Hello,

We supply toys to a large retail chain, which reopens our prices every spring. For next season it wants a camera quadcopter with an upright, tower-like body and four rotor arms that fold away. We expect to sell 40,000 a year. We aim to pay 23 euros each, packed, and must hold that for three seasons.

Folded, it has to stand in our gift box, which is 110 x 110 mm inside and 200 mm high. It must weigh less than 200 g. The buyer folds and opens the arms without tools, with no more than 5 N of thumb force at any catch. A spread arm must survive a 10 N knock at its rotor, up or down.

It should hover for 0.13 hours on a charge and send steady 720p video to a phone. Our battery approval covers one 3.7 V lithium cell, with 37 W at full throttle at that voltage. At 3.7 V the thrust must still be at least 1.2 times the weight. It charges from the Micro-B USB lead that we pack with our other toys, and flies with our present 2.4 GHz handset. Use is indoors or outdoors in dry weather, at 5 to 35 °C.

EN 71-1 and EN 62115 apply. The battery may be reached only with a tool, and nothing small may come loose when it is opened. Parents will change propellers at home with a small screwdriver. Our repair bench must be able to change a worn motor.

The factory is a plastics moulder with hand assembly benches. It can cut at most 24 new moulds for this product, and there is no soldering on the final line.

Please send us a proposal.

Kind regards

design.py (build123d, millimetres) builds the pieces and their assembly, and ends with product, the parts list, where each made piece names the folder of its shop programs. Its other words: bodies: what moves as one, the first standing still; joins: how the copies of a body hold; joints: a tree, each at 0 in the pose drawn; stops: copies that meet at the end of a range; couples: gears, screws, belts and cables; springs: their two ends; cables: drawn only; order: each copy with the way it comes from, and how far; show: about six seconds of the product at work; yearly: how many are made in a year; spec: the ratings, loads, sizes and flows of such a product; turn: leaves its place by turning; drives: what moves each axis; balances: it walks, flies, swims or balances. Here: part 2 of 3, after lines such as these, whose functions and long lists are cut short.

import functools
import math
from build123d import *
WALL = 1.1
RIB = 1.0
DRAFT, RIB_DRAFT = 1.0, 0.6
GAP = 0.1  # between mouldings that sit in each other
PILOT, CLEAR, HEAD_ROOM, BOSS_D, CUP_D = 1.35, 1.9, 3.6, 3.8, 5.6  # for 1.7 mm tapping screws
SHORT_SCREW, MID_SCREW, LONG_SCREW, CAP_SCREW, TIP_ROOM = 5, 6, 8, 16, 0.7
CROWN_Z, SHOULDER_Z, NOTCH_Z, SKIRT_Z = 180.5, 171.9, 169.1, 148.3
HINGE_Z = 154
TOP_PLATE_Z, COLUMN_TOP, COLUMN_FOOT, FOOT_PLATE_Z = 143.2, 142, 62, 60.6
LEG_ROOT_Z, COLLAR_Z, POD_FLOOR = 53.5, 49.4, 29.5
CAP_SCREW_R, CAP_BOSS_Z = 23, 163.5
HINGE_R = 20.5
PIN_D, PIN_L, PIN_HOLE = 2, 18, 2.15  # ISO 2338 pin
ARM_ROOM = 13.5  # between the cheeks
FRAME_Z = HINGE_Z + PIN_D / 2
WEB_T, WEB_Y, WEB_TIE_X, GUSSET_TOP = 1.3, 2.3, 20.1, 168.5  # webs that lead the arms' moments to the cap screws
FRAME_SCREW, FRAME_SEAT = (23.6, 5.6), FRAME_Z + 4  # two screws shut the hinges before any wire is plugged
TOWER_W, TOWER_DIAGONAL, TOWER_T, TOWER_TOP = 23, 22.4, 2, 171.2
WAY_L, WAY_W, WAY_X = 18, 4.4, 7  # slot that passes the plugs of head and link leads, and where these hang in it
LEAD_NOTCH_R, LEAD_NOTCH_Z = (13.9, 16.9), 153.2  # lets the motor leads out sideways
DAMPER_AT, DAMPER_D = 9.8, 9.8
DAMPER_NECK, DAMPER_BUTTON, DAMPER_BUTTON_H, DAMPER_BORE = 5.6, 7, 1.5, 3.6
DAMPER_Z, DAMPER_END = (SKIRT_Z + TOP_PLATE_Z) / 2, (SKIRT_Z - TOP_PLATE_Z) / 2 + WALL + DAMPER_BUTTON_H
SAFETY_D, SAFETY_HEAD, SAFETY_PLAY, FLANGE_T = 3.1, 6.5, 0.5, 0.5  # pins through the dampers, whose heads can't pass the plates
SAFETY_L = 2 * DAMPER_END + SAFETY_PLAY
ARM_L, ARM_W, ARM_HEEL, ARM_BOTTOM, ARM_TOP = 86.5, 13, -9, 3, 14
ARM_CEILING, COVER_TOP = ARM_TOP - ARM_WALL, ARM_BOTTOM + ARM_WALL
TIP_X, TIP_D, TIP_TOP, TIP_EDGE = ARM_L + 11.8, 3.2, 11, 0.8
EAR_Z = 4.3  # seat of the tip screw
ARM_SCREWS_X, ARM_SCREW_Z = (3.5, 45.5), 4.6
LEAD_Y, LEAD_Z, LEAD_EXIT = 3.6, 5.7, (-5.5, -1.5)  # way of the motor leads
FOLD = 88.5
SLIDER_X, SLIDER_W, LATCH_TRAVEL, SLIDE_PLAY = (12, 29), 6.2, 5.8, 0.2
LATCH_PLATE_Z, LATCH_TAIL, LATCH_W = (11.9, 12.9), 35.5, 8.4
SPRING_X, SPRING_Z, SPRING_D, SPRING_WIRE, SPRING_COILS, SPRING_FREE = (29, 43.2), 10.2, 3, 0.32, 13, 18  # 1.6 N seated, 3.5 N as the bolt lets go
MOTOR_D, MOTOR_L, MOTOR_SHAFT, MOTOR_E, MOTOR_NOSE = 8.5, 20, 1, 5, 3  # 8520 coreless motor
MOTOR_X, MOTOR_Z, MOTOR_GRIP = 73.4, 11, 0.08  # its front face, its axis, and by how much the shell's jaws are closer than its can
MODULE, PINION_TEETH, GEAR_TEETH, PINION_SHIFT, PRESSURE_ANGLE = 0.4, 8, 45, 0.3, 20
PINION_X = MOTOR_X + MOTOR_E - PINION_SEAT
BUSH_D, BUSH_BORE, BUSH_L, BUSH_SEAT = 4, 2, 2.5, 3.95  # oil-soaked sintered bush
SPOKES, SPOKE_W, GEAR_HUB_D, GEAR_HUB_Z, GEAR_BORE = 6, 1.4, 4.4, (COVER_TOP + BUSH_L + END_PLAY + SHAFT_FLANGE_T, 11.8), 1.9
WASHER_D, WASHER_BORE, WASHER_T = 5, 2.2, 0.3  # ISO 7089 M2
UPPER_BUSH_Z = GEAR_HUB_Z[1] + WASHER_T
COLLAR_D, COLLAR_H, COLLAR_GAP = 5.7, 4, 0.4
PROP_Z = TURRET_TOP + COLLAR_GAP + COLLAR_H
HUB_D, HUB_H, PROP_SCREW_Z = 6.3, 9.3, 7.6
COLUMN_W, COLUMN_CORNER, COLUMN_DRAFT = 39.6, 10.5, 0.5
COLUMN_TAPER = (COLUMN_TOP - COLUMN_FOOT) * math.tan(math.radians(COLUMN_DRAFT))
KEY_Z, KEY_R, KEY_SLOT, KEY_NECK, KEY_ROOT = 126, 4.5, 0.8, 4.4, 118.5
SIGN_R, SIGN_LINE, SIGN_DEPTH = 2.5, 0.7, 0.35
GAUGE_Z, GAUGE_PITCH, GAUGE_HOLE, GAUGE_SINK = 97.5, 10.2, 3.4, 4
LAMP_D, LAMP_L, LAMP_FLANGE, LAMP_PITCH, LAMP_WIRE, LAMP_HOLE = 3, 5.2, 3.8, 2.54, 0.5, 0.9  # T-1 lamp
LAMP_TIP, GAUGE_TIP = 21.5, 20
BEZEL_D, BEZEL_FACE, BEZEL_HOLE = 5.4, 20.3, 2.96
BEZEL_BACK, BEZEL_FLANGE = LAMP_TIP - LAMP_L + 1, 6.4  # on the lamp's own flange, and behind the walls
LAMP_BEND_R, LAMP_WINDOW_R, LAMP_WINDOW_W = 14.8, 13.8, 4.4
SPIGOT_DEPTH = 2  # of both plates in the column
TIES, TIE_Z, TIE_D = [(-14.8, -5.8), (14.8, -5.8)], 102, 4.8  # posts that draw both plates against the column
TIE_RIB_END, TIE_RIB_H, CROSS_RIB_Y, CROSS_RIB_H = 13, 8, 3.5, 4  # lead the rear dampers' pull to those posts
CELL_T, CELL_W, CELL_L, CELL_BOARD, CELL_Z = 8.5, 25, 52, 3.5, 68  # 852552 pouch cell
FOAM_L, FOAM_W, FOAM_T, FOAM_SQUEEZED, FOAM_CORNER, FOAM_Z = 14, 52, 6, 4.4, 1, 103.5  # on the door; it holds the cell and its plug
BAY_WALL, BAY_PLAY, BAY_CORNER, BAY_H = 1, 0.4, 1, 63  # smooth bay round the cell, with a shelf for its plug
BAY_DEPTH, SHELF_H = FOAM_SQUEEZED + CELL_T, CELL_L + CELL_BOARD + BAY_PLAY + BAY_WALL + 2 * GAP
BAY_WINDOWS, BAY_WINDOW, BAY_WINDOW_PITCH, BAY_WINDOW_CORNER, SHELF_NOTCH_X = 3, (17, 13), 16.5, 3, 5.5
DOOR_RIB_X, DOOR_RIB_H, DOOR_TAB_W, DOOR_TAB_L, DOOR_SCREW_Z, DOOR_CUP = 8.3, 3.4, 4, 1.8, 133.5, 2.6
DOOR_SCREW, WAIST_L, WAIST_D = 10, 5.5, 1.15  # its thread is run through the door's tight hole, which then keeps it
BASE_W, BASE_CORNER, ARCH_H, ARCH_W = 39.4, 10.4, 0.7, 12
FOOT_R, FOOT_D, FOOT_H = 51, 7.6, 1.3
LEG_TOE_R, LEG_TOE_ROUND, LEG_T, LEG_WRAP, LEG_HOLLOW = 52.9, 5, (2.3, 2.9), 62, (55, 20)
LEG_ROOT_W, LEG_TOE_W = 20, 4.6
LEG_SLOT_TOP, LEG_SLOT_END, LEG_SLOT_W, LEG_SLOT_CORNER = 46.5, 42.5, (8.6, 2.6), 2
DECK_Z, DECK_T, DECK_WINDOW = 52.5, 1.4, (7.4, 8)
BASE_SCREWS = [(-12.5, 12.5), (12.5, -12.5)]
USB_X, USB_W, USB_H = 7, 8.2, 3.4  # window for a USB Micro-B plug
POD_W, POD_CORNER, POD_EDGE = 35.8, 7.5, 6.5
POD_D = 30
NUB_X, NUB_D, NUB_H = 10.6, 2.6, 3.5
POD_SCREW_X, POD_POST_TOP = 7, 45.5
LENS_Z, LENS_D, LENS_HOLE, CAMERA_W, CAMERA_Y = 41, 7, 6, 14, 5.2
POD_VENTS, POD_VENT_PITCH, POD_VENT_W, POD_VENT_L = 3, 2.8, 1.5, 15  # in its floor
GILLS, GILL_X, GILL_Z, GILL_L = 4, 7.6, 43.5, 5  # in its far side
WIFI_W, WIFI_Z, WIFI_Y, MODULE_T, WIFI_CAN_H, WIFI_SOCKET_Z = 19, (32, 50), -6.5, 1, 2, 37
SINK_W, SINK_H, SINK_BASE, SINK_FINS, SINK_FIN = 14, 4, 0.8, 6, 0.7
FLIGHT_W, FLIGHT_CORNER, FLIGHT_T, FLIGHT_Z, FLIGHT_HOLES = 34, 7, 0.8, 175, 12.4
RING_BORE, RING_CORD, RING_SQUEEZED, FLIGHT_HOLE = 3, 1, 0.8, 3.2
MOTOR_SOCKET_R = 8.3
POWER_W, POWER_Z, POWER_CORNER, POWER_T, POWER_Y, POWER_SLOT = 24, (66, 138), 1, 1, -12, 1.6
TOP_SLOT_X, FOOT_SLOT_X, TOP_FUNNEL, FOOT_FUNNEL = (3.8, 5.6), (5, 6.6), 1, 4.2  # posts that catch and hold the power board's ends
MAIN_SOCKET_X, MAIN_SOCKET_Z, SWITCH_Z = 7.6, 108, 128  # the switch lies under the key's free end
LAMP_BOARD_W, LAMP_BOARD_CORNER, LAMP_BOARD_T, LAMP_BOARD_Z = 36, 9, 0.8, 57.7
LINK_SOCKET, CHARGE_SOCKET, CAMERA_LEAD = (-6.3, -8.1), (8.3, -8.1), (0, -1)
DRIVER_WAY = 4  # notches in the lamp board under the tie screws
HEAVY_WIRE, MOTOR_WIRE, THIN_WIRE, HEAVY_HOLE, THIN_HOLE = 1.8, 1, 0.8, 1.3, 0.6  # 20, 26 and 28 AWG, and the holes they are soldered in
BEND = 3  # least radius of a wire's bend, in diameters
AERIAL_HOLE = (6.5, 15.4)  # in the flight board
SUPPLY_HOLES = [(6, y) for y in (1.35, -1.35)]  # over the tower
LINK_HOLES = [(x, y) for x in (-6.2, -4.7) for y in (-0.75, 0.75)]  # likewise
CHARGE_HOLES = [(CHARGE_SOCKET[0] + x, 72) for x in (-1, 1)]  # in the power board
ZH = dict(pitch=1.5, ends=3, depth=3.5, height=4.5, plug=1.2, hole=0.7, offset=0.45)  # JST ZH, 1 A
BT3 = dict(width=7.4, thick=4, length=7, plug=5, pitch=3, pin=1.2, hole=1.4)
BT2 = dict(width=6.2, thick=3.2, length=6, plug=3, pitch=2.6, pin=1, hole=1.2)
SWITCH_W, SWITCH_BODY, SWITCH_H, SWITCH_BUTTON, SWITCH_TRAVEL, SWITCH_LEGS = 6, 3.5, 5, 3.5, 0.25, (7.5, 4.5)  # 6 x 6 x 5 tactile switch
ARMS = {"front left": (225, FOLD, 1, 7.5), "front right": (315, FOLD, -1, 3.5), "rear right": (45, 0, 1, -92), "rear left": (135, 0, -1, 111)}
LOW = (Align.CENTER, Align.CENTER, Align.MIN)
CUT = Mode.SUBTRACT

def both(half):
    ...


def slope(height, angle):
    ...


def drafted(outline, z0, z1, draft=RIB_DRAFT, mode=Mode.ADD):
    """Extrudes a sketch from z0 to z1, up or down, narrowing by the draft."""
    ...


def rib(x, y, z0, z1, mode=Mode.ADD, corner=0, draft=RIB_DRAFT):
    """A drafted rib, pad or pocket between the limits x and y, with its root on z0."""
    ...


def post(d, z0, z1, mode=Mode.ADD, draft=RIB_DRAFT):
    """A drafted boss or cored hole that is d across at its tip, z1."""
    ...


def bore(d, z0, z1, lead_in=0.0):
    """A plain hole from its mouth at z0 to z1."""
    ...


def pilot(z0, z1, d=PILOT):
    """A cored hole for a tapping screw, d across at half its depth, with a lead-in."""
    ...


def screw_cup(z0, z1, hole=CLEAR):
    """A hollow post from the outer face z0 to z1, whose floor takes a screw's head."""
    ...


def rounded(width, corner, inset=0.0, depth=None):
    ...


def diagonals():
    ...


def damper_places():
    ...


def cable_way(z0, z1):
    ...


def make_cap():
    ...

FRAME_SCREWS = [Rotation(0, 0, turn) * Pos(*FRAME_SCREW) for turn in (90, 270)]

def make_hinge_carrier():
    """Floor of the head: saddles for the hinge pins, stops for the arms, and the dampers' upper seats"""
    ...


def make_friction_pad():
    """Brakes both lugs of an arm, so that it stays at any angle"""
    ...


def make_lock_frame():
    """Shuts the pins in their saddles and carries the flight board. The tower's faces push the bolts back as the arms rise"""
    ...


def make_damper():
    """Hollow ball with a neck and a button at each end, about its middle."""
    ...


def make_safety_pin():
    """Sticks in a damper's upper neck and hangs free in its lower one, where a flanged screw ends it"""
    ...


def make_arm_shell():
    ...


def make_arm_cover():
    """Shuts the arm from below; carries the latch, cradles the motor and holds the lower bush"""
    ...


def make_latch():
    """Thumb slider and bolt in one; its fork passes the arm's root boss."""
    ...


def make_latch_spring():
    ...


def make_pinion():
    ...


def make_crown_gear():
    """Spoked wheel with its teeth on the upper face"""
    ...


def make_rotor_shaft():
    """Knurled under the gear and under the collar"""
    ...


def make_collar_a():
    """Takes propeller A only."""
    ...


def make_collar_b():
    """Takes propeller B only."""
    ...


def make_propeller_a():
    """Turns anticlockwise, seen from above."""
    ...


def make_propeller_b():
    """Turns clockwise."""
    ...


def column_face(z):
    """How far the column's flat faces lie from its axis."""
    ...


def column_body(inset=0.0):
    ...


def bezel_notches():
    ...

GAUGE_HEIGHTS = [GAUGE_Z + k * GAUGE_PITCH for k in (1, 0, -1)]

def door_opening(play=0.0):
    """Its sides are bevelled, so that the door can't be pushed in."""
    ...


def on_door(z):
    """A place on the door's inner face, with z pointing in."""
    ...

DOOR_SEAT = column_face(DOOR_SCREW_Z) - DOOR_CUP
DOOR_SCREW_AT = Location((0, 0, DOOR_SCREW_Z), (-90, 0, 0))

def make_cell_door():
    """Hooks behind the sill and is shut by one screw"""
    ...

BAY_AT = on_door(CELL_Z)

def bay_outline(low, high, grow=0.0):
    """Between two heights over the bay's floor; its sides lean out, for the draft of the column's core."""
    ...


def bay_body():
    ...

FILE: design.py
@functools.cache
def bay_room():
    """The cell's room with its air windows, and above the shelf that of its plug, with a notch for each lead."""
    floor, side = -slope(BAY_DEPTH + WALL, DRAFT), CELL_W / 2 - BAY_CORNER / 2
    with BuildPart() as room:
        with Locations(BAY_AT):
            drafted(bay_outline(floor, SHELF_H + floor - BAY_WALL), -WALL, BAY_DEPTH, DRAFT)
            drafted(bay_outline(SHELF_H + floor, BAY_H + 2 * BAY_CORNER), -WALL, BAY_DEPTH - (CELL_T - BT3["width"]) / 2, DRAFT)
            rib(both(side), (CELL_L, BAY_H), -WALL, FOAM_T)
            rib((SHELF_NOTCH_X, side), (CELL_L, BAY_H), -WALL, BAY_DEPTH - RIB)
            rib((-side - BAY_CORNER, -SHELF_NOTCH_X), (SHELF_H, BAY_H + BAY_CORNER), BAY_DEPTH - RIB, BAY_DEPTH + BAY_WALL + GAP)
            with Locations((0, CELL_L / 2)), GridLocations(0, BAY_WINDOW_PITCH, 1, BAY_WINDOWS):
                rib(*[both(size / 2) for size in BAY_WINDOW], BAY_DEPTH - GAP, BAY_DEPTH + BAY_WALL + GAP, corner=BAY_WINDOW_CORNER)
    return room.part


@functools.cache
def make_column():
    front = Plane.XZ.offset(column_face(KEY_Z) - SIGN_DEPTH)
    with BuildPart() as column:
        add(column_body())
        add(column_body(WALL), mode=CUT)
        bezel_notches()
        add(bay_body())
        add(bay_room(), mode=CUT)
        add(door_opening(), mode=CUT)
        with BuildSketch(front):  # the keyhole slot frees the power key
            for grow, mode in ((KEY_SLOT / 2, Mode.ADD), (-KEY_SLOT / 2, CUT)):
                with Locations((0, KEY_Z)):
                    Circle(KEY_R + grow, mode=mode)
                    Rectangle(KEY_NECK + 2 * grow, KEY_Z - KEY_ROOT, align=(Align.CENTER, Align.MAX), mode=mode)
            with Locations((0, KEY_ROOT)), GridLocations(KEY_NECK, 0, 2, 1):
                Circle(KEY_SLOT / 2)
        extrude(amount=2 * WALL, both=True, mode=CUT)
        with BuildSketch(front):  # the sign that the finger feels on it
            with Locations((0, KEY_Z)):
                SlotArc(Edge.make_circle(SIGN_R, start_angle=185, end_angle=355), SIGN_LINE)
            with Locations((0, KEY_Z + SIGN_R / 4)):
                SlotOverall(SIGN_R + SIGN_LINE / 2, SIGN_LINE, rotation=90)
        extrude(amount=WALL, mode=CUT)
        for z in GAUGE_HEIGHTS:
            with Locations(Location((0, -column_face(z) - GAP, z), (90, 0, 0))):
                bore(GAUGE_HOLE, 0, -2 * WALL, (GAUGE_SINK - GAUGE_HOLE) / 2)
    return column.part


def plate_spigot(inset, z0, z1):
    """The rim that centres a plate in the column."""
    with BuildPart() as rim:
        drafted(rounded(COLUMN_W, COLUMN_CORNER, inset + WALL + GAP), z0, z1, 2)
        drafted(rounded(COLUMN_W, COLUMN_CORNER, inset + WALL + GAP + RIB), z1, z0, mode=CUT)
    return rim.part


def card_slot(x, z0, shoulder, funnel):
    """A post on z0 with a slot for the power board's edge, which stops on the shoulder. Its mouth flares, by funnel toward the column's face."""
    way, front, back, land = math.copysign(1, shoulder - z0), POWER_Y - POWER_T - GAP, POWER_Y + GAP, 0.7
    throat = shoulder + way * POWER_SLOT
    mouth = throat + way * 1.5 * funnel
    with BuildPart() as slot:
        rib(x, (front - funnel - land, back + TOP_FUNNEL + land), z0, mouth)
        with BuildSketch(Plane.YZ.offset(sum(x) / 2)):
            Polygon((front + GAP / 5, shoulder), (front, throat), (front - funnel, mouth), (back + TOP_FUNNEL, mouth), (back, throat), (back - GAP / 5, shoulder), align=None)
        extrude(amount=abs(x[1] - x[0]), both=True, mode=CUT)
    return slot.part


@functools.cache
def make_top_plate():
    """Carries the column on the dampers."""
    with BuildPart() as plate:
        drafted(rounded(COLUMN_W, COLUMN_CORNER, COLUMN_TAPER), COLUMN_TOP, TOP_PLATE_Z, 3)
        add(plate_spigot(COLUMN_TAPER, COLUMN_TOP, COLUMN_TOP - SPIGOT_DEPTH))
        with damper_places():
            bore(DAMPER_NECK, TOP_PLATE_Z, COLUMN_TOP, 0.3)
        cable_way(COLUMN_TOP, TOP_PLATE_Z)
        for x, y in TIES:
            rib((x - WEB_T / 2, x + WEB_T / 2), (y, TIE_RIB_END), COLUMN_TOP, COLUMN_TOP - TIE_RIB_H)
        rib(both(TIES[1][0]), (CROSS_RIB_Y, CROSS_RIB_Y + WALL), COLUMN_TOP, COLUMN_TOP - CROSS_RIB_H)
        with Locations(*TIES):
            post(TIE_D, COLUMN_TOP, TIE_Z)
            post(TIE_D - 2 * RIB + 0.2, TOP_PLATE_Z, TIE_Z + LONG_SCREW + RIB, CUT)
            pilot(TIE_Z, TIE_Z - RIB + LONG_SCREW + TIP_ROOM)
        boss = (DOOR_SEAT + RIB - DOOR_SCREW - TIP_ROOM, DOOR_SEAT + slope(COLUMN_TOP - DOOR_SCREW_Z, RIB_DRAFT))  # for the door's screw
        rib(both(BOSS_D / 2), boss, COLUMN_TOP, DOOR_SCREW_Z - BOSS_D / 2)
        rib(both(BOSS_D / 2), (boss[1] - RIB, boss[1] + RIB / 2), COLUMN_TOP, COLUMN_TOP - SPIGOT_DEPTH)
        rib(both(BOSS_D / 2 - RIB), (boss[0] + RIB, boss[1] - RIB), TOP_PLATE_Z, DOOR_SCREW_Z + CLEAR / 2 + RIB, CUT)
        with Locations(DOOR_SCREW_AT):
            bore(CLEAR, boss[1], DOOR_SEAT + RIB - WAIST_L, 0.3)
            bore(PILOT, DOOR_SEAT + RIB - WAIST_L, boss[0])
        for side in (-1, 1):
            add(card_slot([side * x for x in TOP_SLOT_X], COLUMN_TOP, POWER_Z[1] + 4 * GAP, TOP_FUNNEL))
    return plate.part


def socket_size(series, pins):
    return series["ends"] + (pins - 1) * series["pitch"], series["depth"]


@functools.cache
def make_foot_plate():
    """Shuts the column from below, with a notch for a lamp on each side."""
    board_top, rim = LAMP_BOARD_Z + LAMP_BOARD_T, COLUMN_FOOT + SPIGOT_DEPTH
    with BuildPart() as plate:
        drafted(rounded(COLUMN_W, COLUMN_CORNER), COLUMN_FOOT, FOOT_PLATE_Z, 3)
        add(plate_spigot(0, COLUMN_FOOT, rim))
        with PolarLocations(0, 4):
            for x, width in (((LAMP_WINDOW_R, COLUMN_W / 2), LAMP_WINDOW_W), ((BEZEL_BACK - GAP, COLUMN_W), BEZEL_D + GAP),
                             ((BEZEL_BACK - 2 * GAP, COLUMN_W / 2 - WALL), BEZEL_FLANGE + 3 * GAP)):
                rib(x, both(width / 2), FOOT_PLATE_Z, rim, CUT)
        with Locations(*TIES):
            screw_cup(FOOT_PLATE_Z, TIE_Z)
        with Locations(*BASE_SCREWS):
            post(BOSS_D, FOOT_PLATE_Z, board_top)
            post(BOSS_D, COLUMN_FOOT, POWER_Z[0] - 0.3)
            pilot(board_top, LAMP_BOARD_Z - RIB + MID_SCREW + TIP_ROOM)
        for side in (-1, 1):
            add(card_slot([side * x for x in FOOT_SLOT_X], COLUMN_FOOT, POWER_Z[0], FOOT_FUNNEL))
        for at, pins in ((LINK_SOCKET, 4), (CHARGE_SOCKET, 2)):
            with Locations((at[0], at[1] + ZH["offset"])):
                rib(*[both(size / 2 + 0.4) for size in socket_size(ZH, pins)], FOOT_PLATE_Z, COLUMN_FOOT, CUT, corner=0.5)
    return plate.part


@functools.cache
def make_bezel():
    """Ring round a foot lamp."""
    with BuildPart() as bezel:
        post(BEZEL_D - 2 * slope(BEZEL_FACE - BEZEL_BACK, RIB_DRAFT), 0, BEZEL_FACE - BEZEL_BACK)
        fillet(bezel.edges().group_by(Axis.Z)[-1], 0.3)
        post(BEZEL_FLANGE, 0, RIB - GAP)
        bore(BEZEL_HOLE, 0, BEZEL_FACE - BEZEL_BACK, 0.2)
    return bezel.part


def make_foam_pad():
    with BuildPart() as pad:
        extrude(rounded(FOAM_L, FOAM_CORNER, depth=FOAM_W), FOAM_T)
    return pad.part


# ---------------------------------------------------------------- legs and camera pod
BASE_REACH = (BASE_W / 2 - BASE_CORNER) * math.sqrt(2) + BASE_CORNER


@functools.cache
def leg_cone(inside=0.0):
    """All that lies under a leg's outer face (0) or its inner face (1): it wraps the collar's corner and flattens toward the foot."""
    sections = []
    for z, reach, r, thickness, hollow in zip((LEG_ROOT_Z, -1), (BASE_REACH - 0.2, LEG_TOE_R + 1), (BASE_CORNER, LEG_TOE_ROUND), LEG_T, LEG_HOLLOW):
        tip, wrap = reach - inside * thickness, math.radians(hollow if inside else LEG_WRAP)
        x, y = tip - r * (1 - math.cos(wrap)), r * math.sin(wrap)
        with BuildSketch(Plane.XY.offset(z)) as section:
            with BuildLine():
                ThreePointArc((x, -y), (tip, 0), (x, y))
                flank = [(x, LEG_ROOT_W / 2 + 1), (0, LEG_ROOT_W / 2 + 1)] if inside else [(0, y + x / math.tan(wrap))]  # inside, it turns out to a blunt edge
                Polyline((x, y), *flank, *[(u, -v) for u, v in flank[::-1]], (x, -y))
            make_face()
        sections.append(section.sketch.face())
    with BuildPart() as cone:
        loft(sections, ruled=True)
    return cone.part


def leg_slot(grow=0.0):
    with BuildSketch() as plan:
        with BuildLine():
            wide, narrow, root = LEG_SLOT_W[0] / 2 + grow, LEG_SLOT_W[1] / 2 + grow, BASE_REACH - 2
            Polyline((LEG_SLOT_END, -narrow), (root, -wide), (root, wide), (LEG_SLOT_END, narrow))
            ThreePointArc((LEG_SLOT_END, narrow), (LEG_SLOT_END + narrow - GAP, 0), (LEG_SLOT_END, -narrow))
        make_face()
    with BuildPart() as slot:
        drafted(plan.sketch, 0, LEG_SLOT_TOP + grow)
        with Locations((root + 4 * LEG_SLOT_CORNER, 0, LEG_SLOT_TOP - 1.5 * LEG_SLOT_CORNER)):  # outside the leg
            Box(LEG_SLOT_END, LEG_ROOT_W, LEG_ROOT_W, align=(Align.MIN, Align.CENTER, Align.MIN), mode=CUT)
        fillet(slot.edges().group_by(Axis.Z)[-1].filter_by(Axis.Y, reverse=True), LEG_SLOT_CORNER + grow)
    return slot.part


@functools.cache
def leg():
    with BuildSketch() as plan:
        root = BASE_REACH - LEG_ROOT_W / 2 + 2
        Polygon((root, -LEG_ROOT_W / 2), (LEG_TOE_R + 1, -LEG_TOE_W / 2), (LEG_TOE_R + 1, LEG_TOE_W / 2), (root, LEG_ROOT_W / 2), align=None)
    with BuildPart() as foot:
        with Locations((FOOT_R, 0)):
            Cylinder(FOOT_D / 2, FOOT_H, align=LOW)
        fillet(foot.edges().group_by(Axis.Z)[-1], 0.5)
    with BuildPart() as part:
        drafted(plan.sketch, 0, LEG_ROOT_Z)
        add(leg_cone(), mode=Mode.INTERSECT)
        add(foot.part)
        add(leg_cone(1), mode=CUT)
        add(leg_slot(), mode=CUT)
    return part.part


@functools.cache
def make_leg_frame():
    """Collar with four slotted legs."""
    deck_top = DECK_Z + DECK_T
    with BuildPart() as frame:
        drafted(rounded(BASE_W, BASE_CORNER), COLLAR_Z, FOOT_PLATE_Z)
        with BuildSketch(Plane.XZ) as arch:
            with BuildLine():
                ThreePointArc((-ARCH_W / 2, COLLAR_Z), (0, COLLAR_Z + ARCH_H), (ARCH_W / 2, COLLAR_Z))
                Line((-ARCH_W / 2, COLLAR_Z), (ARCH_W / 2, COLLAR_Z))
            make_face()
        for turn in (0, 90):
            extrude(arch.sketch.rotate(Axis.Z, turn), BASE_W, both=True, mode=CUT)
        with diagonals():
            add(leg())
        drafted(rounded(BASE_W, BASE_CORNER, WALL + GAP), COLLAR_Z - 3, DECK_Z, mode=CUT)
        drafted(rounded(BASE_W, BASE_CORNER, WALL + GAP), FOOT_PLATE_Z, deck_top, mode=CUT)
        bezel_notches()
        with Locations((USB_X, BASE_W / 2, LAMP_BOARD_Z - USB_H / 2 + 0.3)):
            Box(USB_W, 4 * WALL, USB_H, mode=CUT)
        with Locations(*BASE_SCREWS):
            screw_cup(DECK_Z, LAMP_BOARD_Z)
        with GridLocations(2 * POD_SCREW_X, 0, 2, 1):
            post(BOSS_D, DECK_Z, POD_POST_TOP)
            pilot(POD_POST_TOP, POD_POST_TOP - RIB + MID_SCREW + TIP_ROOM)
        with Locations(CAMERA_LEAD):
            rib(*[both(size / 2) for size in DECK_WINDOW], DECK_Z, deck_top, CUT, corner=1)
        for y, top in ((CAMERA_Y, LENS_Z + CAMERA_W / 2), (WIFI_Y, WIFI_Z[1])):  # ribs that keep both modules down
            rib(both(4), (y - GAP, y + MODULE_T + GAP), DECK_Z, top + GAP)
    return frame.part


@functools.cache
def pod_body(inset=0.0):
    with BuildPart() as body:
        drafted(rounded(POD_W, POD_CORNER, inset, POD_D), DECK_Z, POD_FLOOR + inset, DRAFT)
        fillet(body.edges().group_by(Axis.Z)[0], POD_EDGE - inset)
    return body.part


@functools.cache
def make_camera_pod():
    floor = POD_FLOOR + WALL / 2
    with BuildPart() as pod:
        add(pod_body())
        add(pod_body(WALL), mode=CUT)
        with GridLocations(2 * NUB_X, 0, 2, 1):
            post(NUB_D, floor, POD_FLOOR - NUB_H, draft=2)
        with GridLocations(2 * POD_SCREW_X, 0, 2, 1):
            screw_cup(POD_FLOOR, POD_POST_TOP)
        for y, half, low in ((CAMERA_Y, CAMERA_W / 2, LENS_Z - CAMERA_W / 2), (WIFI_Y, WIFI_W / 2, WIFI_Z[0])):  # slots for both modules
            for side in (-1, 1):
                rib((side * (half - 1.2), side * (half + RIB + 2 * GAP)), (y - RIB - 2 * GAP, y + MODULE_T + RIB + 2 * GAP), floor, LENS_Z)
            rib(both(half + 2 * GAP), (y - 1.5 * GAP, y + MODULE_T + 1.5 * GAP), LENS_Z, low, CUT)
        with GridLocations(POD_VENT_PITCH, 0, POD_VENTS, 1):  # air for the Wi-Fi module
            rib(both(POD_VENT_W / 2), both(POD_VENT_L / 2), POD_FLOOR, POD_FLOOR + WALL, CUT, corner=0.5)
        with Locations(Location((0, POD_D / 2, GILL_Z), (90, 0, 0))), GridLocations(2 * GILL_X, POD_VENT_PITCH, 2, GILLS):
            rib(both(GILL_L / 2), both(POD_VENT_W / 2), 0, 2 * WALL, CUT, corner=0.5)
        with Locations(Location((0, POD_D / 2, LENS_Z), (90, 0, 0))):  # the lens looks out of the far side
            bore(LENS_HOLE, 0, 2 * WALL, 0.6)
    return pod.part


# ---------------------------------------------------------------- boards
def pin_places(series, pins):
    return GridLocations(series["pitch"], 0, pins, 1)


MOTOR_SOCKETS = {name: Rotation(0, 0, bearing - 135) * Pos(0, MOTOR_SOCKET_R) for name, (bearing, *_) in ARMS.items()}
FLIGHT_SCREWS = [(sx * FLIGHT_HOLES, sy * FLIGHT_HOLES) for sx in (-1, 1) for sy in (-1, 1)]


def make_flight_board():
    with BuildPart() as board:
        extrude(rounded(FLIGHT_W, FLIGHT_CORNER), FLIGHT_T)
        with Locations(*FLIGHT_SCREWS):
            bore(FLIGHT_HOLE, 0, FLIGHT_T)
        with Locations(*MOTOR_SOCKETS.values()), pin_places(BT2, 2):
            bore(BT2["hole"], 0, FLIGHT_T)
        with Locations(*SUPPLY_HOLES):
            bore(HEAVY_HOLE, 0, FLIGHT_T)
        with Locations(*LINK_HOLES, AERIAL_HOLE):
            bore(THIN_HOLE, 0, FLIGHT_T)
    return board.part


def make_power_board():
    """Stands behind the column's face; its y is the height over the floor"""
    with BuildPart() as board:
        with BuildSketch(), Locations((0, sum(POWER_Z) / 2)):
            RectangleRounded(POWER_W, POWER_Z[1] - POWER_Z[0], POWER_CORNER)
        extrude(amount=POWER_T)
        with Locations(*[(0, z) for z in GAUGE_HEIGHTS]), GridLocations(LAMP_PITCH, 0, 2, 1):
            bore(LAMP_HOLE, 0, POWER_T)
        with Locations((-MAIN_SOCKET_X, MAIN_SOCKET_Z), (MAIN_SOCKET_X, MAIN_SOCKET_Z)), pin_places(BT3, 2):
            bore(BT3["hole"], 0, POWER_T)
        with Locations(*CHARGE_HOLES):
            bore(THIN_HOLE, 0, POWER_T)
    return board.part


def make_lamp_board():
    with BuildPart() as board:
        with BuildSketch():
            RectangleRounded(LAMP_BOARD_W, LAMP_BOARD_W, LAMP_BOARD_CORNER)
            with Locations(*[(x + math.copysign(DRIVER_WAY, x), y) for x, y in TIES]):
                SlotCenterToCenter(2 * DRIVER_WAY, DRIVER_WAY, mode=CUT)
        extrude(amount=LAMP_BOARD_T)
        with Locations(*BASE_SCREWS):
            bore(CLEAR, 0, LAMP_BOARD_T)
        with PolarLocations(LAMP_BEND_R, 4), GridLocations(0, LAMP_PITCH, 1, 2):
            bore(LAMP_HOLE, 0, LAMP_BOARD_T)
        for at, pins in ((LINK_SOCKET, 4), (CHARGE_SOCKET, 2), (CAMERA_LEAD, 3)):
            with Locations(at), pin_places(ZH, pins):
                bore(ZH["hole"], 0, LAMP_BOARD_T)
    return board.part


def make_screw(d, length, flange=0.0, waist=0.0):
    """Pan-head tapping screw with a cross recess; it may have a flange, or a plain waist under its head."""
    head, high = 1.9 * d, 0.83 * d
    with BuildPart() as screw:
        Cylinder(head / 2, high, align=LOW)
        fillet(screw.edges().group_by(Axis.Z)[-1], 0.35 * d)
        with Locations((0, 0, 0.8 * d - length)):
            Cylinder(d / 2, length - 0.8 * d - waist, align=LOW)
        with Locations((0, 0, -length)):
            Cone(0.1 * d, d / 2, 0.8 * d, align=LOW)
        if flange:
            Cylinder(flange / 2, FLANGE_T, align=LOW)
        if waist:
            Cylinder(WAIST_D / 2, waist, align=(Align.CENTER, Align.CENTER, Align.MAX))
        with Locations((0, 0, high / 2)), PolarLocations(0, 2, angular_range=180):
            Box(1.1 * d, 0.25 * d, high, align=LOW, mode=CUT)
    return screw.part


def make_hinge_pin():
    with BuildPart() as pin:
        Cylinder(PIN_D / 2, PIN_L, align=LOW)
        chamfer(pin.edges().filter_by(GeomType.CIRCLE), 0.2)
    return pin.part


def make_bush():
    with BuildPart() as bush:
        Cylinder(BUSH_D / 2, BUSH_L, align=LOW)
        chamfer(bush.edges().filter_by(GeomType.CIRCLE), 0.2)
        bore(BUSH_BORE, 0, BUSH_L)
    return bush.part


def make_washer():
    with BuildPart() as washer:
        Cylinder(WASHER_D / 2, WASHER_T, align=LOW)
        bore(WASHER_BORE, 0, WASHER_T)
    return washer.part


def make_damping_ring():
    with BuildPart() as ring:
        Torus((RING_BORE + RING_CORD) / 2, RING_CORD / 2)
    return ring.part


def make_motor_can():
    with BuildPart() as can:
        with Locations((0, 0, -MOTOR_L)):
            Cylinder(MOTOR_D / 2, MOTOR_L, align=LOW)
        fillet(can.edges().group_by(Axis.Z)[-1], 0.4)
        Cylinder(MOTOR_NOSE / 2, 0.5, align=LOW)
        bore(MOTOR_D - 1, -MOTOR_L, 0.4 - MOTOR_L)  # the rear cap lies inside the rim
        with PolarLocations(0.3 * MOTOR_D, 3, 90):
            bore(0.7, 0, -0.6)
        bore(MOTOR_SHAFT + 0.06, 0.5, 2 - MOTOR_L)
    return can.part


def make_motor_shaft():
    with BuildPart() as shaft:
        with Locations((0, 0, 3 - MOTOR_L)):
            Cylinder(MOTOR_SHAFT / 2, MOTOR_E + MOTOR_L - 3, align=LOW)
        chamfer(shaft.edges().group_by(Axis.Z)[-1], 0.1)
    return shaft.part


def make_cell():
    """Pouch cell, standing, with its protection board under tape on top."""
    with BuildPart() as cell:
        Box(CELL_W, CELL_T, CELL_L, align=LOW)
        fillet(cell.edges().filter_by(Axis.Z), 2.5)
        fillet(cell.edges().group_by(Axis.Z)[0], 0.8)
        with Locations((0, 0, CELL_L)):
            Box(CELL_W - 1.5, CELL_T - 3, CELL_BOARD, align=LOW)
    return cell.part


def lamp_dome():
    with BuildPart() as dome:
        Cylinder(LAMP_D / 2, LAMP_L, align=LOW)
        fillet(dome.edges().group_by(Axis.Z)[-1], LAMP_D / 2 - 0.05)
        Cylinder(LAMP_FLANGE / 2, 1, align=LOW)
    return dome.part


def make_gauge_lamp():
    with BuildPart() as lamp:
        add(lamp_dome())
        with GridLocations(LAMP_PITCH, 0, 2, 1):
            Box(LAMP_WIRE, LAMP_WIRE, GAUGE_TIP - LAMP_L + POWER_Y + 0.6, align=(Align.CENTER, Align.CENTER, Align.MAX))
    return lamp.part


def make_foot_lamp():
    """Its leads are bent square, toward +x."""
    reach = LAMP_TIP - LAMP_L - LAMP_BEND_R
    with BuildPart() as lamp:
        add(lamp_dome())
        with GridLocations(0, LAMP_PITCH, 1, 2):
            Box(LAMP_WIRE, LAMP_WIRE, reach + LAMP_WIRE / 2, align=(Align.CENTER, Align.CENTER, Align.MAX))
            with Locations((0, 0, -reach)):
                Box(COLUMN_FOOT - LAMP_BOARD_Z + 1, LAMP_WIRE, LAMP_WIRE, align=(Align.MIN, Align.CENTER, Align.CENTER))
    return lamp.part


def make_switch_body():
    with BuildPart() as body:
        Box(SWITCH_W, SWITCH_W, SWITCH_BODY, align=LOW)
        with GridLocations(*SWITCH_LEGS, 2, 2):
            Box(1.5, 0.7, 0.3, align=LOW)
        bore(SWITCH_BUTTON + 0.2, SWITCH_BODY, SWITCH_BODY - 0.8 - SWITCH_TRAVEL)
    return body.part


def make_switch_button():
    with BuildPart() as button:
        with Locations((0, 0, SWITCH_BODY - 0.8)):
            Cylinder(SWITCH_BUTTON / 2, SWITCH_H - SWITCH_BODY + 0.8, align=LOW)
        chamfer(button.edges().group_by(Axis.Z)[-1], 0.15)
    return button.part


SHROUD, SOCKET_FLOOR, PLUG_GRIP = 0.5, 1.2, 0.04


def plug_stem(series, pins, mode, grip=0.0):
    """The part of a plug inside its socket, with the rib that keys it."""
    length, depth = socket_size(series, pins)
    with Locations((0, series["offset"], SOCKET_FLOOR)):
        Box(length - 2 * SHROUD + grip, depth - 2 * SHROUD + grip, series["height"] - SOCKET_FLOOR, align=LOW, mode=mode)
        Box(series["pitch"], depth / 2, series["height"] - SOCKET_FLOOR, align=(Align.CENTER, Align.MIN, Align.MIN), mode=mode)


def make_socket(series, pins):
    with BuildPart() as socket:
        with Locations((0, series["offset"])):
            Box(*socket_size(series, pins), series["height"], align=LOW)
        plug_stem(series, pins, CUT)
        with Locations((0, 0, -2)), pin_places(series, pins):
            Cylinder(series["hole"] / 2 - 0.1, 2, align=LOW)
    return socket.part


def make_plug(series, pins):
    with BuildPart() as plug:
        plug_stem(series, pins, Mode.ADD, PLUG_GRIP)
        length, depth = socket_size(series, pins)
        with Locations((0, series["offset"], series["height"])):
            Box(length, depth - 2 * SHROUD, series["plug"], align=LOW)
    return plug.part


def power_stem(series, mode, grip=0.0):
    """Two bevelled corners key the plug."""
    floor = 2.5 * series["pin"]
    with BuildSketch(Plane.XY.offset(floor)) as stem:
        Rectangle(series["width"] - 2 * SHROUD + grip, series["thick"] - 2 * SHROUD + grip)
        chamfer(stem.vertices().group_by(Axis.X)[-1], series["thick"] / 5)
    extrude(stem.sketch, series["length"] - floor, mode=mode)


def make_power_socket(series, pins=True):
    """Its mouth looks toward +z. With pins, which point to -y, it lies on a board; without, it ends a lead."""
    with BuildPart() as socket:
        Box(series["width"], series["thick"], series["length"], align=LOW)
        power_stem(series, CUT)
        if pins:
            with Locations((0, -series["thick"] / 2 - 1, series["pin"])), pin_places(series, 2):
                Cylinder(series["pin"] / 2, 2, rotation=(90, 0, 0))
    return socket.part


def make_power_plug(series):
    with BuildPart() as plug:
        power_stem(series, Mode.ADD, PLUG_GRIP)
        with Locations((0, 0, series["length"])):
            Box(series["width"], series["thick"] - 2 * GAP, series["plug"], align=LOW)
    return plug.part


def make_camera():
    """Sensor board with its lens, which looks along +z."""
    with BuildPart() as camera:
        Box(CAMERA_W, CAMERA_W, MODULE_T, align=LOW)
        Box(8.5, 8.5, 4, align=LOW)
        Cylinder(LENS_D / 2, POD_D / 2 - CAMERA_Y - 1.7, align=LOW)
        post(3, POD_D / 2 - CAMERA_Y - 1.7, POD_D / 2 - CAMERA_Y - 2.3, CUT, 55)
    return camera.part


def make_wifi_module():
    """Board with a screening can on its -z side, and holes for its socket."""
    with BuildPart() as module:
        Box(WIFI_W, WIFI_Z[1] - WIFI_Z[0], MODULE_T, align=LOW)
        with Locations((0, 0, -WIFI_CAN_H)):
            Box(WIFI_W - 5, WIFI_Z[1] - WIFI_Z[0] - 6, WIFI_CAN_H, align=LOW)
        with Locations((0, sum(WIFI_Z) / 2 - WIFI_SOCKET_Z)), pin_places(ZH, 3):
            bore(ZH["hole"], MODULE_T, -WIFI_CAN_H / 2 - GAP)
    return module.part


def make_heat_sink():
    with BuildPart() as sink:
        Box(SINK_W, SINK_W, SINK_BASE, align=LOW)
        with GridLocations((SINK_W - SINK_FIN) / (SINK_FINS - 1), 0, SINK_FINS, 1):
            Box(SINK_FIN, SINK_W, SINK_H, align=LOW)
    return sink.part


# ---------------------------------------------------------------- places
DOWN = Rotation(180, 0, 0)
ARM_AT = {name: Rotation(0, 0, bearing) * Pos(HINGE_R, 0, HINGE_Z) * Rotation(0, fold, 0) for name, (bearing, fold, *_) in ARMS.items()}
ROTOR_AT = {name: at * Pos(ARM_L, 0, 0) for name, at in ARM_AT.items()}
MOTOR_AT = {name: at * Pos(MOTOR_X, 0, MOTOR_Z) * Rotation(0, 90, 0) for name, at in ARM_AT.items()}
PROP_AT = {name: at * Pos(0, 0, PROP_Z) * Rotation(0, 0, ARMS[name][3]) for name, at in ROTOR_AT.items()}
POWER_AT = Pos(0, POWER_Y, 0) * Rotation(90, 0, 0)
MOTOR_SOCKET_AT = {name: at * Pos(0, -BT2["pin"], FLIGHT_Z - BT2["thick"] / 2) * Rotation(-90, 0, 0) for name, at in MOTOR_SOCKETS.items()}
MAIN_AT = Pos(MAIN_SOCKET_X, POWER_Y + BT3["thick"] / 2, MAIN_SOCKET_Z - BT3["pin"])
CELL_AT = BAY_AT * Pos(0, 0, BAY_DEPTH - CELL_T / 2) * Rotation(-90, 0, 0)
CELL_SOCKET_AT = CELL_AT * Pos(SHELF_NOTCH_X - BT3["length"] - BT3["plug"], 0, SHELF_H + BT3["thick"] / 2) * Rotation(0, 90, 90)
LINK_AT, CHARGE_AT = (Pos(*at, LAMP_BOARD_Z + LAMP_BOARD_T) for at in (LINK_SOCKET, CHARGE_SOCKET))
CAMERA_SOCKET_AT = Pos(0, WIFI_Y + MODULE_T, WIFI_SOCKET_Z) * Rotation(-90, 0, 0)
SWITCH_AT = POWER_AT * Pos(0, SWITCH_Z, POWER_T)
SIDES = [Rotation(0, 0, 90 * k) for k in range(4)]
DAMPERS_AT = [side * Pos(DAMPER_AT, DAMPER_AT, DAMPER_Z) for side in SIDES]

if __name__ == "__main__":
    small_screw, short_screw, long_screw = make_screw(1.4, SHORT_SCREW), make_screw(1.7, SHORT_SCREW), make_screw(1.7, LONG_SCREW)

    mid_screw, cap_screw, friction_pad = make_screw(1.7, MID_SCREW), make_screw(1.7, CAP_SCREW), make_friction_pad()
    pin, bush, shaft, washer, spring, ring = make_hinge_pin(), make_bush(), make_rotor_shaft(), make_washer(), make_latch_spring(), make_damping_ring()
    can, motor_shaft, gauge_lamp, foot_lamp = make_motor_can(), make_motor_shaft(), make_gauge_lamp(), make_foot_lamp()
    motor_socket, motor_plug, flanged_screw, main_plug = make_power_socket(BT2), make_power_plug(BT2), make_screw(1.7, SHORT_SCREW, flange=SAFETY_HEAD), make_power_plug(BT3)
    arms, rotors, motors, props = ARM_AT.values(), ROTOR_AT.values(), MOTOR_AT.values(), PROP_AT.values()
    assembly = Compound(children=[
        Location() * make_cap(),  # Cap-1
        Location() * make_hinge_carrier(),  # Hinge carrier-1
        *[side * Rotation(0, 0, 225) * Pos(HINGE_R, 0, SKIRT_Z + WALL) * friction_pad for side in SIDES],  # Friction pad
        Location() * make_lock_frame(),  # Lock frame-1
        *[at * Pos(0, 0, FRAME_SEAT) * long_screw for at in FRAME_SCREWS],  # Frame screw
        *[side * Pos(CAP_SCREW_R, 0, FRAME_Z - RIB) * DOWN * cap_screw for side in SIDES],  # Cap screw
        Pos(0, 0, FLIGHT_Z) * make_flight_board(),  # Flight board-1
        *[Pos(*at, FLIGHT_Z - RING_SQUEEZED / 2) * ring for at in FLIGHT_SCREWS],  # Damping ring
        *[Pos(*at, FLIGHT_Z + FLIGHT_T) * washer for at in FLIGHT_SCREWS],  # Board washer
        *[Pos(*at, FLIGHT_Z + FLIGHT_T + WASHER_T) * short_screw for at in FLIGHT_SCREWS],  # Board screw
        *[at * motor_socket for at in MOTOR_SOCKET_AT.values()],  # Motor socket
        *[at * motor_plug for at in MOTOR_SOCKET_AT.values()],  # Motor plug
        *[at * make_damper() for at in DAMPERS_AT],  # Damper
        *[at * Pos(0, 0, DAMPER_END) * make_safety_pin() for at in DAMPERS_AT],  # Safety pin
        *[at * Pos(0, 0, DAMPER_END - SAFETY_L) * DOWN * flanged_screw for at in DAMPERS_AT],  # Safety screw
        *[at * Pos(0, PIN_L / 2, 0) * Rotation(90, 0, 0) * pin for at in arms],  # Hinge pin
        *[at * make_arm_shell() for at in arms],  # Arm shell
        *[at * make_arm_cover() for at in arms],  # Arm cover
        *[at * Pos(x, 0, ARM_SCREW_Z) * DOWN * short_screw for at in arms for x in ARM_SCREWS_X],  # Arm screw
        *[at * Pos(TIP_X, 0, EAR_Z) * DOWN * small_screw for at in arms],  # Tip screw
        *[at * make_latch() for at in arms],  # Latch
        *[at * Pos(SPRING_X[0], 0, SPRING_Z) * Rotation(0, 90, 0) * spring for at in arms],  # Latch spring
        *[MOTOR_AT[name] * can for name in ARMS if ARMS[name][2] > 0],  # Motor can
        *[MOTOR_AT[name] * motor_shaft for name in ARMS if ARMS[name][2] > 0],  # Motor shaft
        *[MOTOR_AT[name] * can for name in ARMS if ARMS[name][2] < 0],  # Reverse motor can
        *[MOTOR_AT[name] * motor_shaft for name in ARMS if ARMS[name][2] < 0],  # Reverse motor shaft
        *[at * Pos(0, 0, PINION_X - MOTOR_X) * make_pinion() for at in motors],  # Pinion
        *[at * make_crown_gear() for at in rotors],  # Crown gear
        *[at * shaft for at in rotors],  # Rotor shaft
        *[at * Pos(0, 0, GEAR_HUB_Z[1]) * washer for at in rotors],  # Thrust washer
        *[at * Pos(0, 0, z) * bush for at in rotors for z in (UPPER_BUSH_Z, COVER_TOP)],  # Bush
        *[PROP_AT[name] * Pos(0, 0, -COLLAR_H) * make_collar_a() for name in ARMS if ARMS[name][2] > 0],  # Collar A
        *[PROP_AT[name] * Pos(0, 0, -COLLAR_H) * make_collar_b() for name in ARMS if ARMS[name][2] < 0],  # Collar B
        *[PROP_AT[name] * make_propeller_a() for name in ARMS if ARMS[name][2] > 0],  # Propeller A
        *[PROP_AT[name] * make_propeller_b() for name in ARMS if ARMS[name][2] < 0],  # Propeller B
        *[at * Pos(0, 0, PROP_SCREW_Z) * small_screw for at in props],  # Propeller screw
        Location() * make_column(),  # Column-1
        Location() * make_top_plate(),  # Top plate-1
        Location() * make_foot_plate(),  # Foot plate-1
        *[Pos(*at, TIE_Z - RIB) * DOWN * long_screw for at in TIES],  # Tie screw
        POWER_AT * make_power_board(),  # Power board-1
        SWITCH_AT * make_switch_body(),  # Switch body-1
        SWITCH_AT * make_switch_button(),  # Switch button-1
        *[Pos(0, LAMP_L - GAUGE_TIP, z) * Rotation(90, 0, 0) * gauge_lamp for z in GAUGE_HEIGHTS],  # Gauge lamp
        MAIN_AT * make_power_socket(BT3),  # Main socket-1
        CELL_SOCKET_AT * make_power_socket(BT3, pins=False),  # Cell socket-1
        *[at * main_plug for at in (CELL_SOCKET_AT, MAIN_AT)],  # Main plug
        CELL_AT * make_cell(),  # Cell-1
        Location() * make_cell_door(),  # Cell door-1
        on_door(FOAM_Z) * make_foam_pad(),  # Foam pad-1
        DOOR_SCREW_AT * Pos(0, 0, DOOR_SEAT + RIB) * make_screw(1.7, DOOR_SCREW, waist=WAIST_L),  # Door screw-1
        *[side * Pos(LAMP_TIP - LAMP_L, 0, COLUMN_FOOT) * Rotation(0, 90, 0) * foot_lamp for side in SIDES],  # Foot lamp
        *[side * Pos(BEZEL_BACK, 0, COLUMN_FOOT) * Rotation(0, 90, 0) * make_bezel() for side in SIDES],  # Bezel
        Pos(0, 0, LAMP_BOARD_Z) * make_lamp_board(),  # Lamp board-1
        LINK_AT * make_socket(ZH, 4),  # Link socket-1
        LINK_AT * make_plug(ZH, 4),  # Link plug-1
        CHARGE_AT * make_socket(ZH, 2),  # Charge socket-1
        CHARGE_AT * make_plug(ZH, 2),  # Charge plug-1
        CAMERA_SOCKET_AT * make_socket(ZH, 3),  # Camera socket-1
        CAMERA_SOCKET_AT * make_plug(ZH, 3),  # Camera plug-1
        Location() * make_leg_frame(),  # Leg frame-1
        *[Pos(*at, LAMP_BOARD_Z - RIB) * DOWN * mid_screw for at in BASE_SCREWS],  # Leg screw
        Location() * make_camera_pod(),  # Camera pod-1
        *[Pos(x, 0, POD_POST_TOP - RIB) * DOWN * mid_screw for x in both(POD_SCREW_X)],  # Pod screw
        Pos(0, CAMERA_Y, LENS_Z) * Rotation(-90, 0, 0) * make_camera(),  # Camera-1
        Pos(0, WIFI_Y, sum(WIFI_Z) / 2) * Rotation(-90, 0, 0) * make_wifi_module(),  # Wi-Fi module-1
        Pos(0, WIFI_Y - WIFI_CAN_H, sum(WIFI_Z) / 2) * Rotation(90, 0, 0) * make_heat_sink(),  # Heat sink-1
    ])


ABS_BLACK = {"material": "ABS", "finish": "#1b1b1d plastic"}
PP_BLACK = {"material": "PP", "finish": "#1b1b1d plastic"}
ABS_TEAL = {"material": "ABS", "finish": "#12b9a2 plastic"}
SCREW = lambda size, finish="blackened steel": {"bought": f"TAPPING {size}", "finish": finish}
OWN_SCREW = lambda kind, start, end: {"bought": f"tapping screw 1.7 x {end}, {kind}", "material": "steel", "finish": "blackened steel", "grams": 0.2,
                                      "threads": [{"male": True, "d": 1.7, "pitch": -0.77, "from": [0, 0, -start], "to": [0, 0, -end]}]}
# the motor for each hand of propeller: its name, the way it turns seen from its shaft's end, and the colours of its plus and minus lead
MOTORS = {1: ("Motor", "clockwise", "red", "blue"), -1: ("Reverse motor", "anticlockwise", "white", "black")}
SWITCH = "tactile switch 6 x 6 x 5, surface mount, 1.6 N"
NYLON = {"material": "PA6", "finish": "white plastic"}


def point(at, x=0.0, y=0.0, z=0.0):
    return [round(v, 3) for v in (at * Pos(x, y, z)).position]


def way(at, x=0.0, y=0.0, z=0.0):
    return [round(v, 5) for v in (at * Pos(x, y, z)).position - at.position]


def copies(name, *numbers):
    return [f"{name}-{n}" for n in numbers]


def every(name, count=4):
    return copies(name, *range(1, count + 1))


def arm_entries(n, name):
    """Bodies, joints and steps of assembly of arm number n."""
    at, (bearing, fold, hand, _) = ARM_AT[name], ARMS[name]
    c = lambda piece: f"{piece}-{n}"
    upper_bush, lower_bush = copies("Bush", 2 * n - 1, 2 * n)
    screws = [*copies("Arm screw", 2 * n - 1, 2 * n), c("Tip screw")]
    letter = "A" if hand > 0 else "B"
    propeller, collar, can, shaft = (f"{piece}-{(n + 1) // 2}" for piece in (f"Propeller {letter}", f"Collar {letter}", f"{MOTORS[hand][0]} can", f"{MOTORS[hand][0]} shaft"))
    arm, latch, rotor, motor = (f"{name} {what}" for what in ("arm", "latch", "rotor", "motor"))
    out, up, down = way(at, x=1), way(at, z=1), way(at, z=-1)
    return {
        "bodies": {arm: [c("Arm shell"), c("Arm cover"), can, c("Latch spring"), upper_bush, lower_bush, *screws],
                   latch: [c("Latch")],
                   rotor: [c("Rotor shaft"), c("Crown gear"), c("Thrust washer"), collar, propeller, c("Propeller screw")],
                   motor: [shaft, c("Pinion")]},
        "joins": [[c("Friction pad"), "Hinge carrier-1", "glue"], [upper_bush, c("Arm shell"), "press"], [lower_bush, c("Arm cover"), "press"], [c("Pinion"), shaft, "press"],
                  [c("Crown gear"), c("Rotor shaft"), "press"], [collar, c("Rotor shaft"), "press"], [can, c("Arm shell"), "press"],
                  [c("Motor socket"), "Flight board-1", "solder"], [c("Motor plug"), c("Motor socket"), "press"]],
        "joints": [{"name": f"{name} fold", "type": "hinge", "on": "frame", "moves": arm, "at": point(at), "axis": way(at, y=-1), "range": [fold - FOLD, fold],
                    "after": {latch: LATCH_TRAVEL}, "holds_by": [c("Friction pad"), c("Arm shell")] if fold else [c("Latch"), "Lock frame-1"]},
                   {"name": latch, "type": "slide", "on": arm, "moves": latch, "at": point(at, sum(SLIDER_X) / 2, 0, ARM_TOP), "axis": out, "range": [0, LATCH_TRAVEL]},
                   {"name": rotor, "type": "hinge", "on": arm, "moves": rotor, "at": point(at, ARM_L, 0, MOTOR_Z), "axis": way(at, z=hand)},
                   {"name": motor, "type": "hinge", "on": arm, "moves": motor, "at": point(MOTOR_AT[name]), "axis": out}],
        "stops": [{"joint": f"{name} fold", "at": fold, "between": [c("Arm shell"), "Hinge carrier-1"]},
                  {"joint": f"{name} fold", "at": fold - FOLD, "between": [c("Arm cover"), "Column-1"]},
                  *[{"joint": latch, "at": end, "between": [c("Latch"), c("Arm shell")]} for end in (0, LATCH_TRAVEL)]],
        "couples": [{"follows": motor, "drive": rotor, "ratio": -hand * GEAR_TEETH / PINION_TEETH, "between": [c("Pinion"), c("Crown gear")]}],
        "springs": [{"copy": c("Latch spring"), "from": [latch, point(at, SPRING_X[0], 0, SPRING_Z)], "to": [arm, point(at, SPRING_X[1], 0, SPRING_Z)]}],
        # 1.4 mN m at 2.2 A and 1.85 at 2.85 A, through 45 : 8 at 90 %; hovering takes 5.7 mN m at 4500 rpm, and 3.7 V give 5300 rpm
        "drives": [{"joint": rotor, "by": [can, shaft], "rated": 0.0071, "peak": 0.0094, "speed": 31800, "brake": False}],
        "arm steps": [
            {"group": f"{name} drive", "steps": [{"put": [can, shaft]}, {"put": [c("Pinion")], "from": out, "travel": 8}]},
            {"group": f"{name} spindle", "steps": [{"put": [c("Rotor shaft")]}, {"put": [c("Crown gear")], "from": up, "travel": 18}, {"put": [c("Thrust washer")], "from": up, "travel": 12}]},
            {"group": f"{name} cover", "steps": [{"put": [c("Arm cover")]}, {"put": [lower_bush], "from": up, "travel": 10}]},
            {"group": arm, "steps": [{"put": [c("Arm shell")]},
                                     {"put": [upper_bush], "from": down, "travel": 20},
                                     {"put": [c("Latch")], "path": [way(at, x=LATCH_TRAVEL), way(at, z=-20)]},
                                     {"put": [c("Latch spring"), f"@{name} drive"], "from": down, "travel": 22},
                                     {"put": [f"@{name} spindle"], "from": down, "travel": 26},
                                     {"put": [f"@{name} cover"], "from": down, "travel": 16},
                                     {"put": screws, "from": down, "travel": 15},
                                     {"put": [collar], "from": up, "travel": 10},
                                     {"put": [c("Hinge pin")], "from": way(at, y=1), "travel": 22}]}],
        "plug steps": [{"put": [c("Motor plug")], "from": way(MOTOR_SOCKET_AT[name], z=1), "travel": 8}],
        "propeller steps": [{"put": [propeller], "from": up, "travel": 14}, {"put": [c("Propeller screw")], "from": up, "travel": 10}]}


ARM_ENTRIES = [arm_entries(n, name) for n, name in enumerate(ARMS, 1)]


def of_arms(key):
    return [entry for arm in ARM_ENTRIES for entry in arm[key]]


STOWED = {hand: angle for _, fold, hand, angle in ARMS.values() if fold}
ABOVE, BELOW, FRONT, BACK = [0, 0, 1], [0, 0, -1], [0, -1, 0], [0, 1, 0]
RAISED = {name: hand * (STOWED[hand] - angle) for name, (_, fold, hand, angle) in ARMS.items() if not fold}


def lead(d, colour, *through):
    """A wire in the frame, from (point, direction) to (point, direction)."""
    return {"d": d, "finish": f"{colour} plastic", "through": [["frame", list(at), list(heading)] for at, heading in through]}


def terminals(at, series, pins):
    """Where the wires leave a plug."""
    return [point(at, (k - (pins - 1) / 2) * series["pitch"], series["offset"], series["height"] + series["plug"]) for k in range(pins)]


def poles(at, series, z=None):
    """Where plus and minus leave a power plug; all have plus on the same side of their key."""
    return [point(at, x, 0, series["length"] + series["plug"] if z is None else z) for x in both(series["pitch"] / 2)]


def half_turn(start, end, rise):
    """Three points of a hairpin bend between two upright runs; rise is 1 over the top, -1 under."""
    crest = (*((a + b) / 2 for a, b in zip(start[:2], end)), start[2] + rise * math.dist(start[:2], end) / 2)
    return [(start, (0, 0, rise)), (crest, (end[0] - start[0], end[1] - start[1], 0)), ((*end, start[2]), (0, 0, -rise))]


def coil(at, r, pitch, turns):
    """A point at each quarter of a coil about the z of a place."""
    places = [at * Rotation(0, 0, 90 * k) * Pos(r, 0, pitch * k / 4) for k in range(4 * turns + 1)]
    return [(point(place), way(place, 0, 2 * math.pi * r, pitch)) for place in places]


MOTOR_BEND, HEAVY_BEND, THIN_BEND = (BEND * d + 2 * GAP for d in (MOTOR_WIRE, HEAVY_WIRE, THIN_WIRE))
HEAD_LOOP_Z, PIGTAIL_LOOP_Z, LINK_LOOP_Z, CHARGE_LOOP_Z, MOTOR_LOOP_Z, CAMERA_LOOP_Z = 104, 96, (70, 84), 90, 161.5, 46  # service loops


def motor_leads(name):
    """Along both walls of the arm, round the hinge pin, out through the carrier's notch, and in a slack loop beside the tower to the plug."""
    bearing, _, hand, _ = ARMS[name]
    arm, root, quarter, lane = ARM_AT[name], Rotation(0, 0, bearing), Rotation(0, 0, bearing - 45), MOTOR_WIRE + GAP
    rear, turn, web = MOTOR_X - MOTOR_L + 0.4, sum(LEAD_EXIT) / 2, (ARM_ROOM + WEB_T) / 2
    for side, colour, end in zip((-1, 1), MOTORS[hand][2:], poles(MOTOR_SOCKET_AT[name], BT2)):
        y, r = side * LEAD_Y, LEAD_NOTCH_R[0] + (1 - side / 2) * lane
        in_arm = [((rear, side * MOTOR_D / 5, MOTOR_Z), (-1, 0, 0)), ((ARM_SCREWS_X[1] + 1, y, SPRING_Z), (-1, 0, -0.4)), ((LATCH_TAIL, y, LEAD_Z), (-1, 0, 0)),
                  ((turn + MOTOR_BEND, y, LEAD_Z), (-1, 0, 0)), ((turn, y, LEAD_Z - MOTOR_BEND), (0, 0, -1))]
        in_head = [(point(root, r, -web, (LEAD_NOTCH_Z + FRAME_Z) / 2), way(root, 0, -1, 0.1)), (point(root, r, -web - MOTOR_BEND + 0.2, FRAME_Z + 2), ABOVE),
                   *coil(quarter * Pos(WEB_TIE_X - (3 + side) * lane, 0, MOTOR_LOOP_Z) * Rotation(0, 90, 90), MOTOR_BEND, lane, 1),
                   (list(Vector(end) + Vector(way(quarter, MOTOR_BEND, 0, -MOTOR_BEND))), ABOVE), (end, way(quarter, x=-1))]
        yield {"d": MOTOR_WIRE, "finish": f"{colour} plastic",
               "through": [[f"{name} arm", point(arm, *at), way(arm, *heading)] for at, heading in in_arm] + [["frame", *step] for step in in_head]}


def cell_lead(pole, colour):
    """From the protection board through the shelf's notch to the cell's plug."""
    start = point(CELL_AT, SHELF_NOTCH_X + HEAVY_BEND - 0.5, both(BT3["pitch"] / 2)[pole], CELL_L + CELL_BOARD)
    return lead(HEAVY_WIRE, colour, (start, (-0.4, 0, 1)), (poles(CELL_SOCKET_AT, BT3)[pole], (-1, 0, 0)))


def pigtail(pole, colour):
    """From the socket on the shelf over the bay's wall to the power board; its loop lets cell, plug and socket come 40 mm out of the door."""
    (x, y, z), side, r = poles(CELL_SOCKET_AT, BT3, 0)[pole], 1 - 2 * pole, HEAVY_BEND
    level, hole = z + side * HEAVY_WIRE / 2, side * BT3["pitch"] / 2 - MAIN_SOCKET_X
    return lead(HEAVY_WIRE, colour, ((x, y, z), (-1, 0, 0)), ((x - r, y - r, level), FRONT), ((x - r, y - 2 * r, level - r), BELOW),
                *half_turn((hole - r, CROSS_RIB_Y - 0.5, PIGTAIL_LOOP_Z), (hole, POWER_Y + r), -1),
                ((hole, POWER_Y + r, MAIN_SOCKET_Z - r), ABOVE), ((hole, POWER_Y, MAIN_SOCKET_Z), FRONT))


def head_lead(pole, colour):
    """From the power board's outlet, in a service loop before the cell's bay, and up behind the dampers to the flight board."""
    start, y = poles(MAIN_AT, BT3)[pole], (1 - 2 * pole) * (HEAVY_WIRE + GAP) / 2
    down = (WAY_X - 2 * HEAVY_BEND + 0.7, 1.4 * y - 3.6)
    return lead(HEAVY_WIRE, colour, (start, ABOVE), *half_turn((*start[:2], start[2] + 2 + 2 * pole), down, 1), *half_turn((*down, HEAD_LOOP_Z), (WAY_X, y), -1),
                ((WAY_X, y, CAP_BOSS_Z), ABOVE), ((*SUPPLY_HOLES[pole], TOWER_TOP), ABOVE), ((*SUPPLY_HOLES[pole], FLIGHT_Z), ABOVE))


def link_lead(k, colour):
    """From the flight board down behind the dampers, and in a service loop that lets the lamp board hang 40 mm under the column."""
    dx, dy = ((v - sum(row) / len(row)) * (THIN_WIRE + GAP) / ZH["pitch"] for v, row in zip(LINK_HOLES[k], zip(*LINK_HOLES)))
    end, down, up = terminals(LINK_AT, ZH, 4)[k], (dx - WAY_X, dy), (2.5 * THIN_BEND + dx - WAY_X, dy - THIN_BEND)
    return lead(THIN_WIRE, colour, ((*LINK_HOLES[k], FLIGHT_Z), BELOW), ((*LINK_HOLES[k], TOWER_TOP), BELOW), ((*down, CAP_BOSS_Z), BELOW),
                *half_turn((*down, LINK_LOOP_Z[0]), up, -1), *half_turn((*up, LINK_LOOP_Z[1]), end[:2], 1), (end, BELOW))


def charge_lead(pole, colour):
    """With a loop as long as the link lead's."""
    start, (x, z) = terminals(CHARGE_AT, ZH, 2)[pole], CHARGE_HOLES[pole]
    return lead(THIN_WIRE, colour, (start, ABOVE), *half_turn((x, -THIN_BEND, CHARGE_LOOP_Z), (x, POWER_Y + THIN_BEND), 1),
                ((x, POWER_Y + THIN_BEND, z + THIN_BEND), BELOW), ((x, POWER_Y, z), FRONT))


def camera_lead(k, colour):
    """From the lamp board through the deck's window; its coil lets the pod hang 40 mm lower while it is plugged."""
    (x, y, z), lane, r = terminals(CAMERA_SOCKET_AT, ZH, 3)[k], THIN_WIRE + GAP / 2, THIN_BEND + 1
    loops = coil(Plane(((k + 2) * lane, y + THIN_BEND - r, CAMERA_LOOP_Z), x_dir=BACK, z_dir=(-1, 0, 0)).location, r, 3 * lane, 2)
    return lead(THIN_WIRE, colour, ((x, CAMERA_LEAD[1], LAMP_BOARD_Z), BELOW), *loops, ((x, y + THIN_BEND, z + THIN_BEND), BELOW), ((x, y, z), FRONT))


AERIAL_Z, FLAT_CABLE_Z = CROWN_Z - 2 * WALL, LENS_Z - CAMERA_W / 2 + 0.4
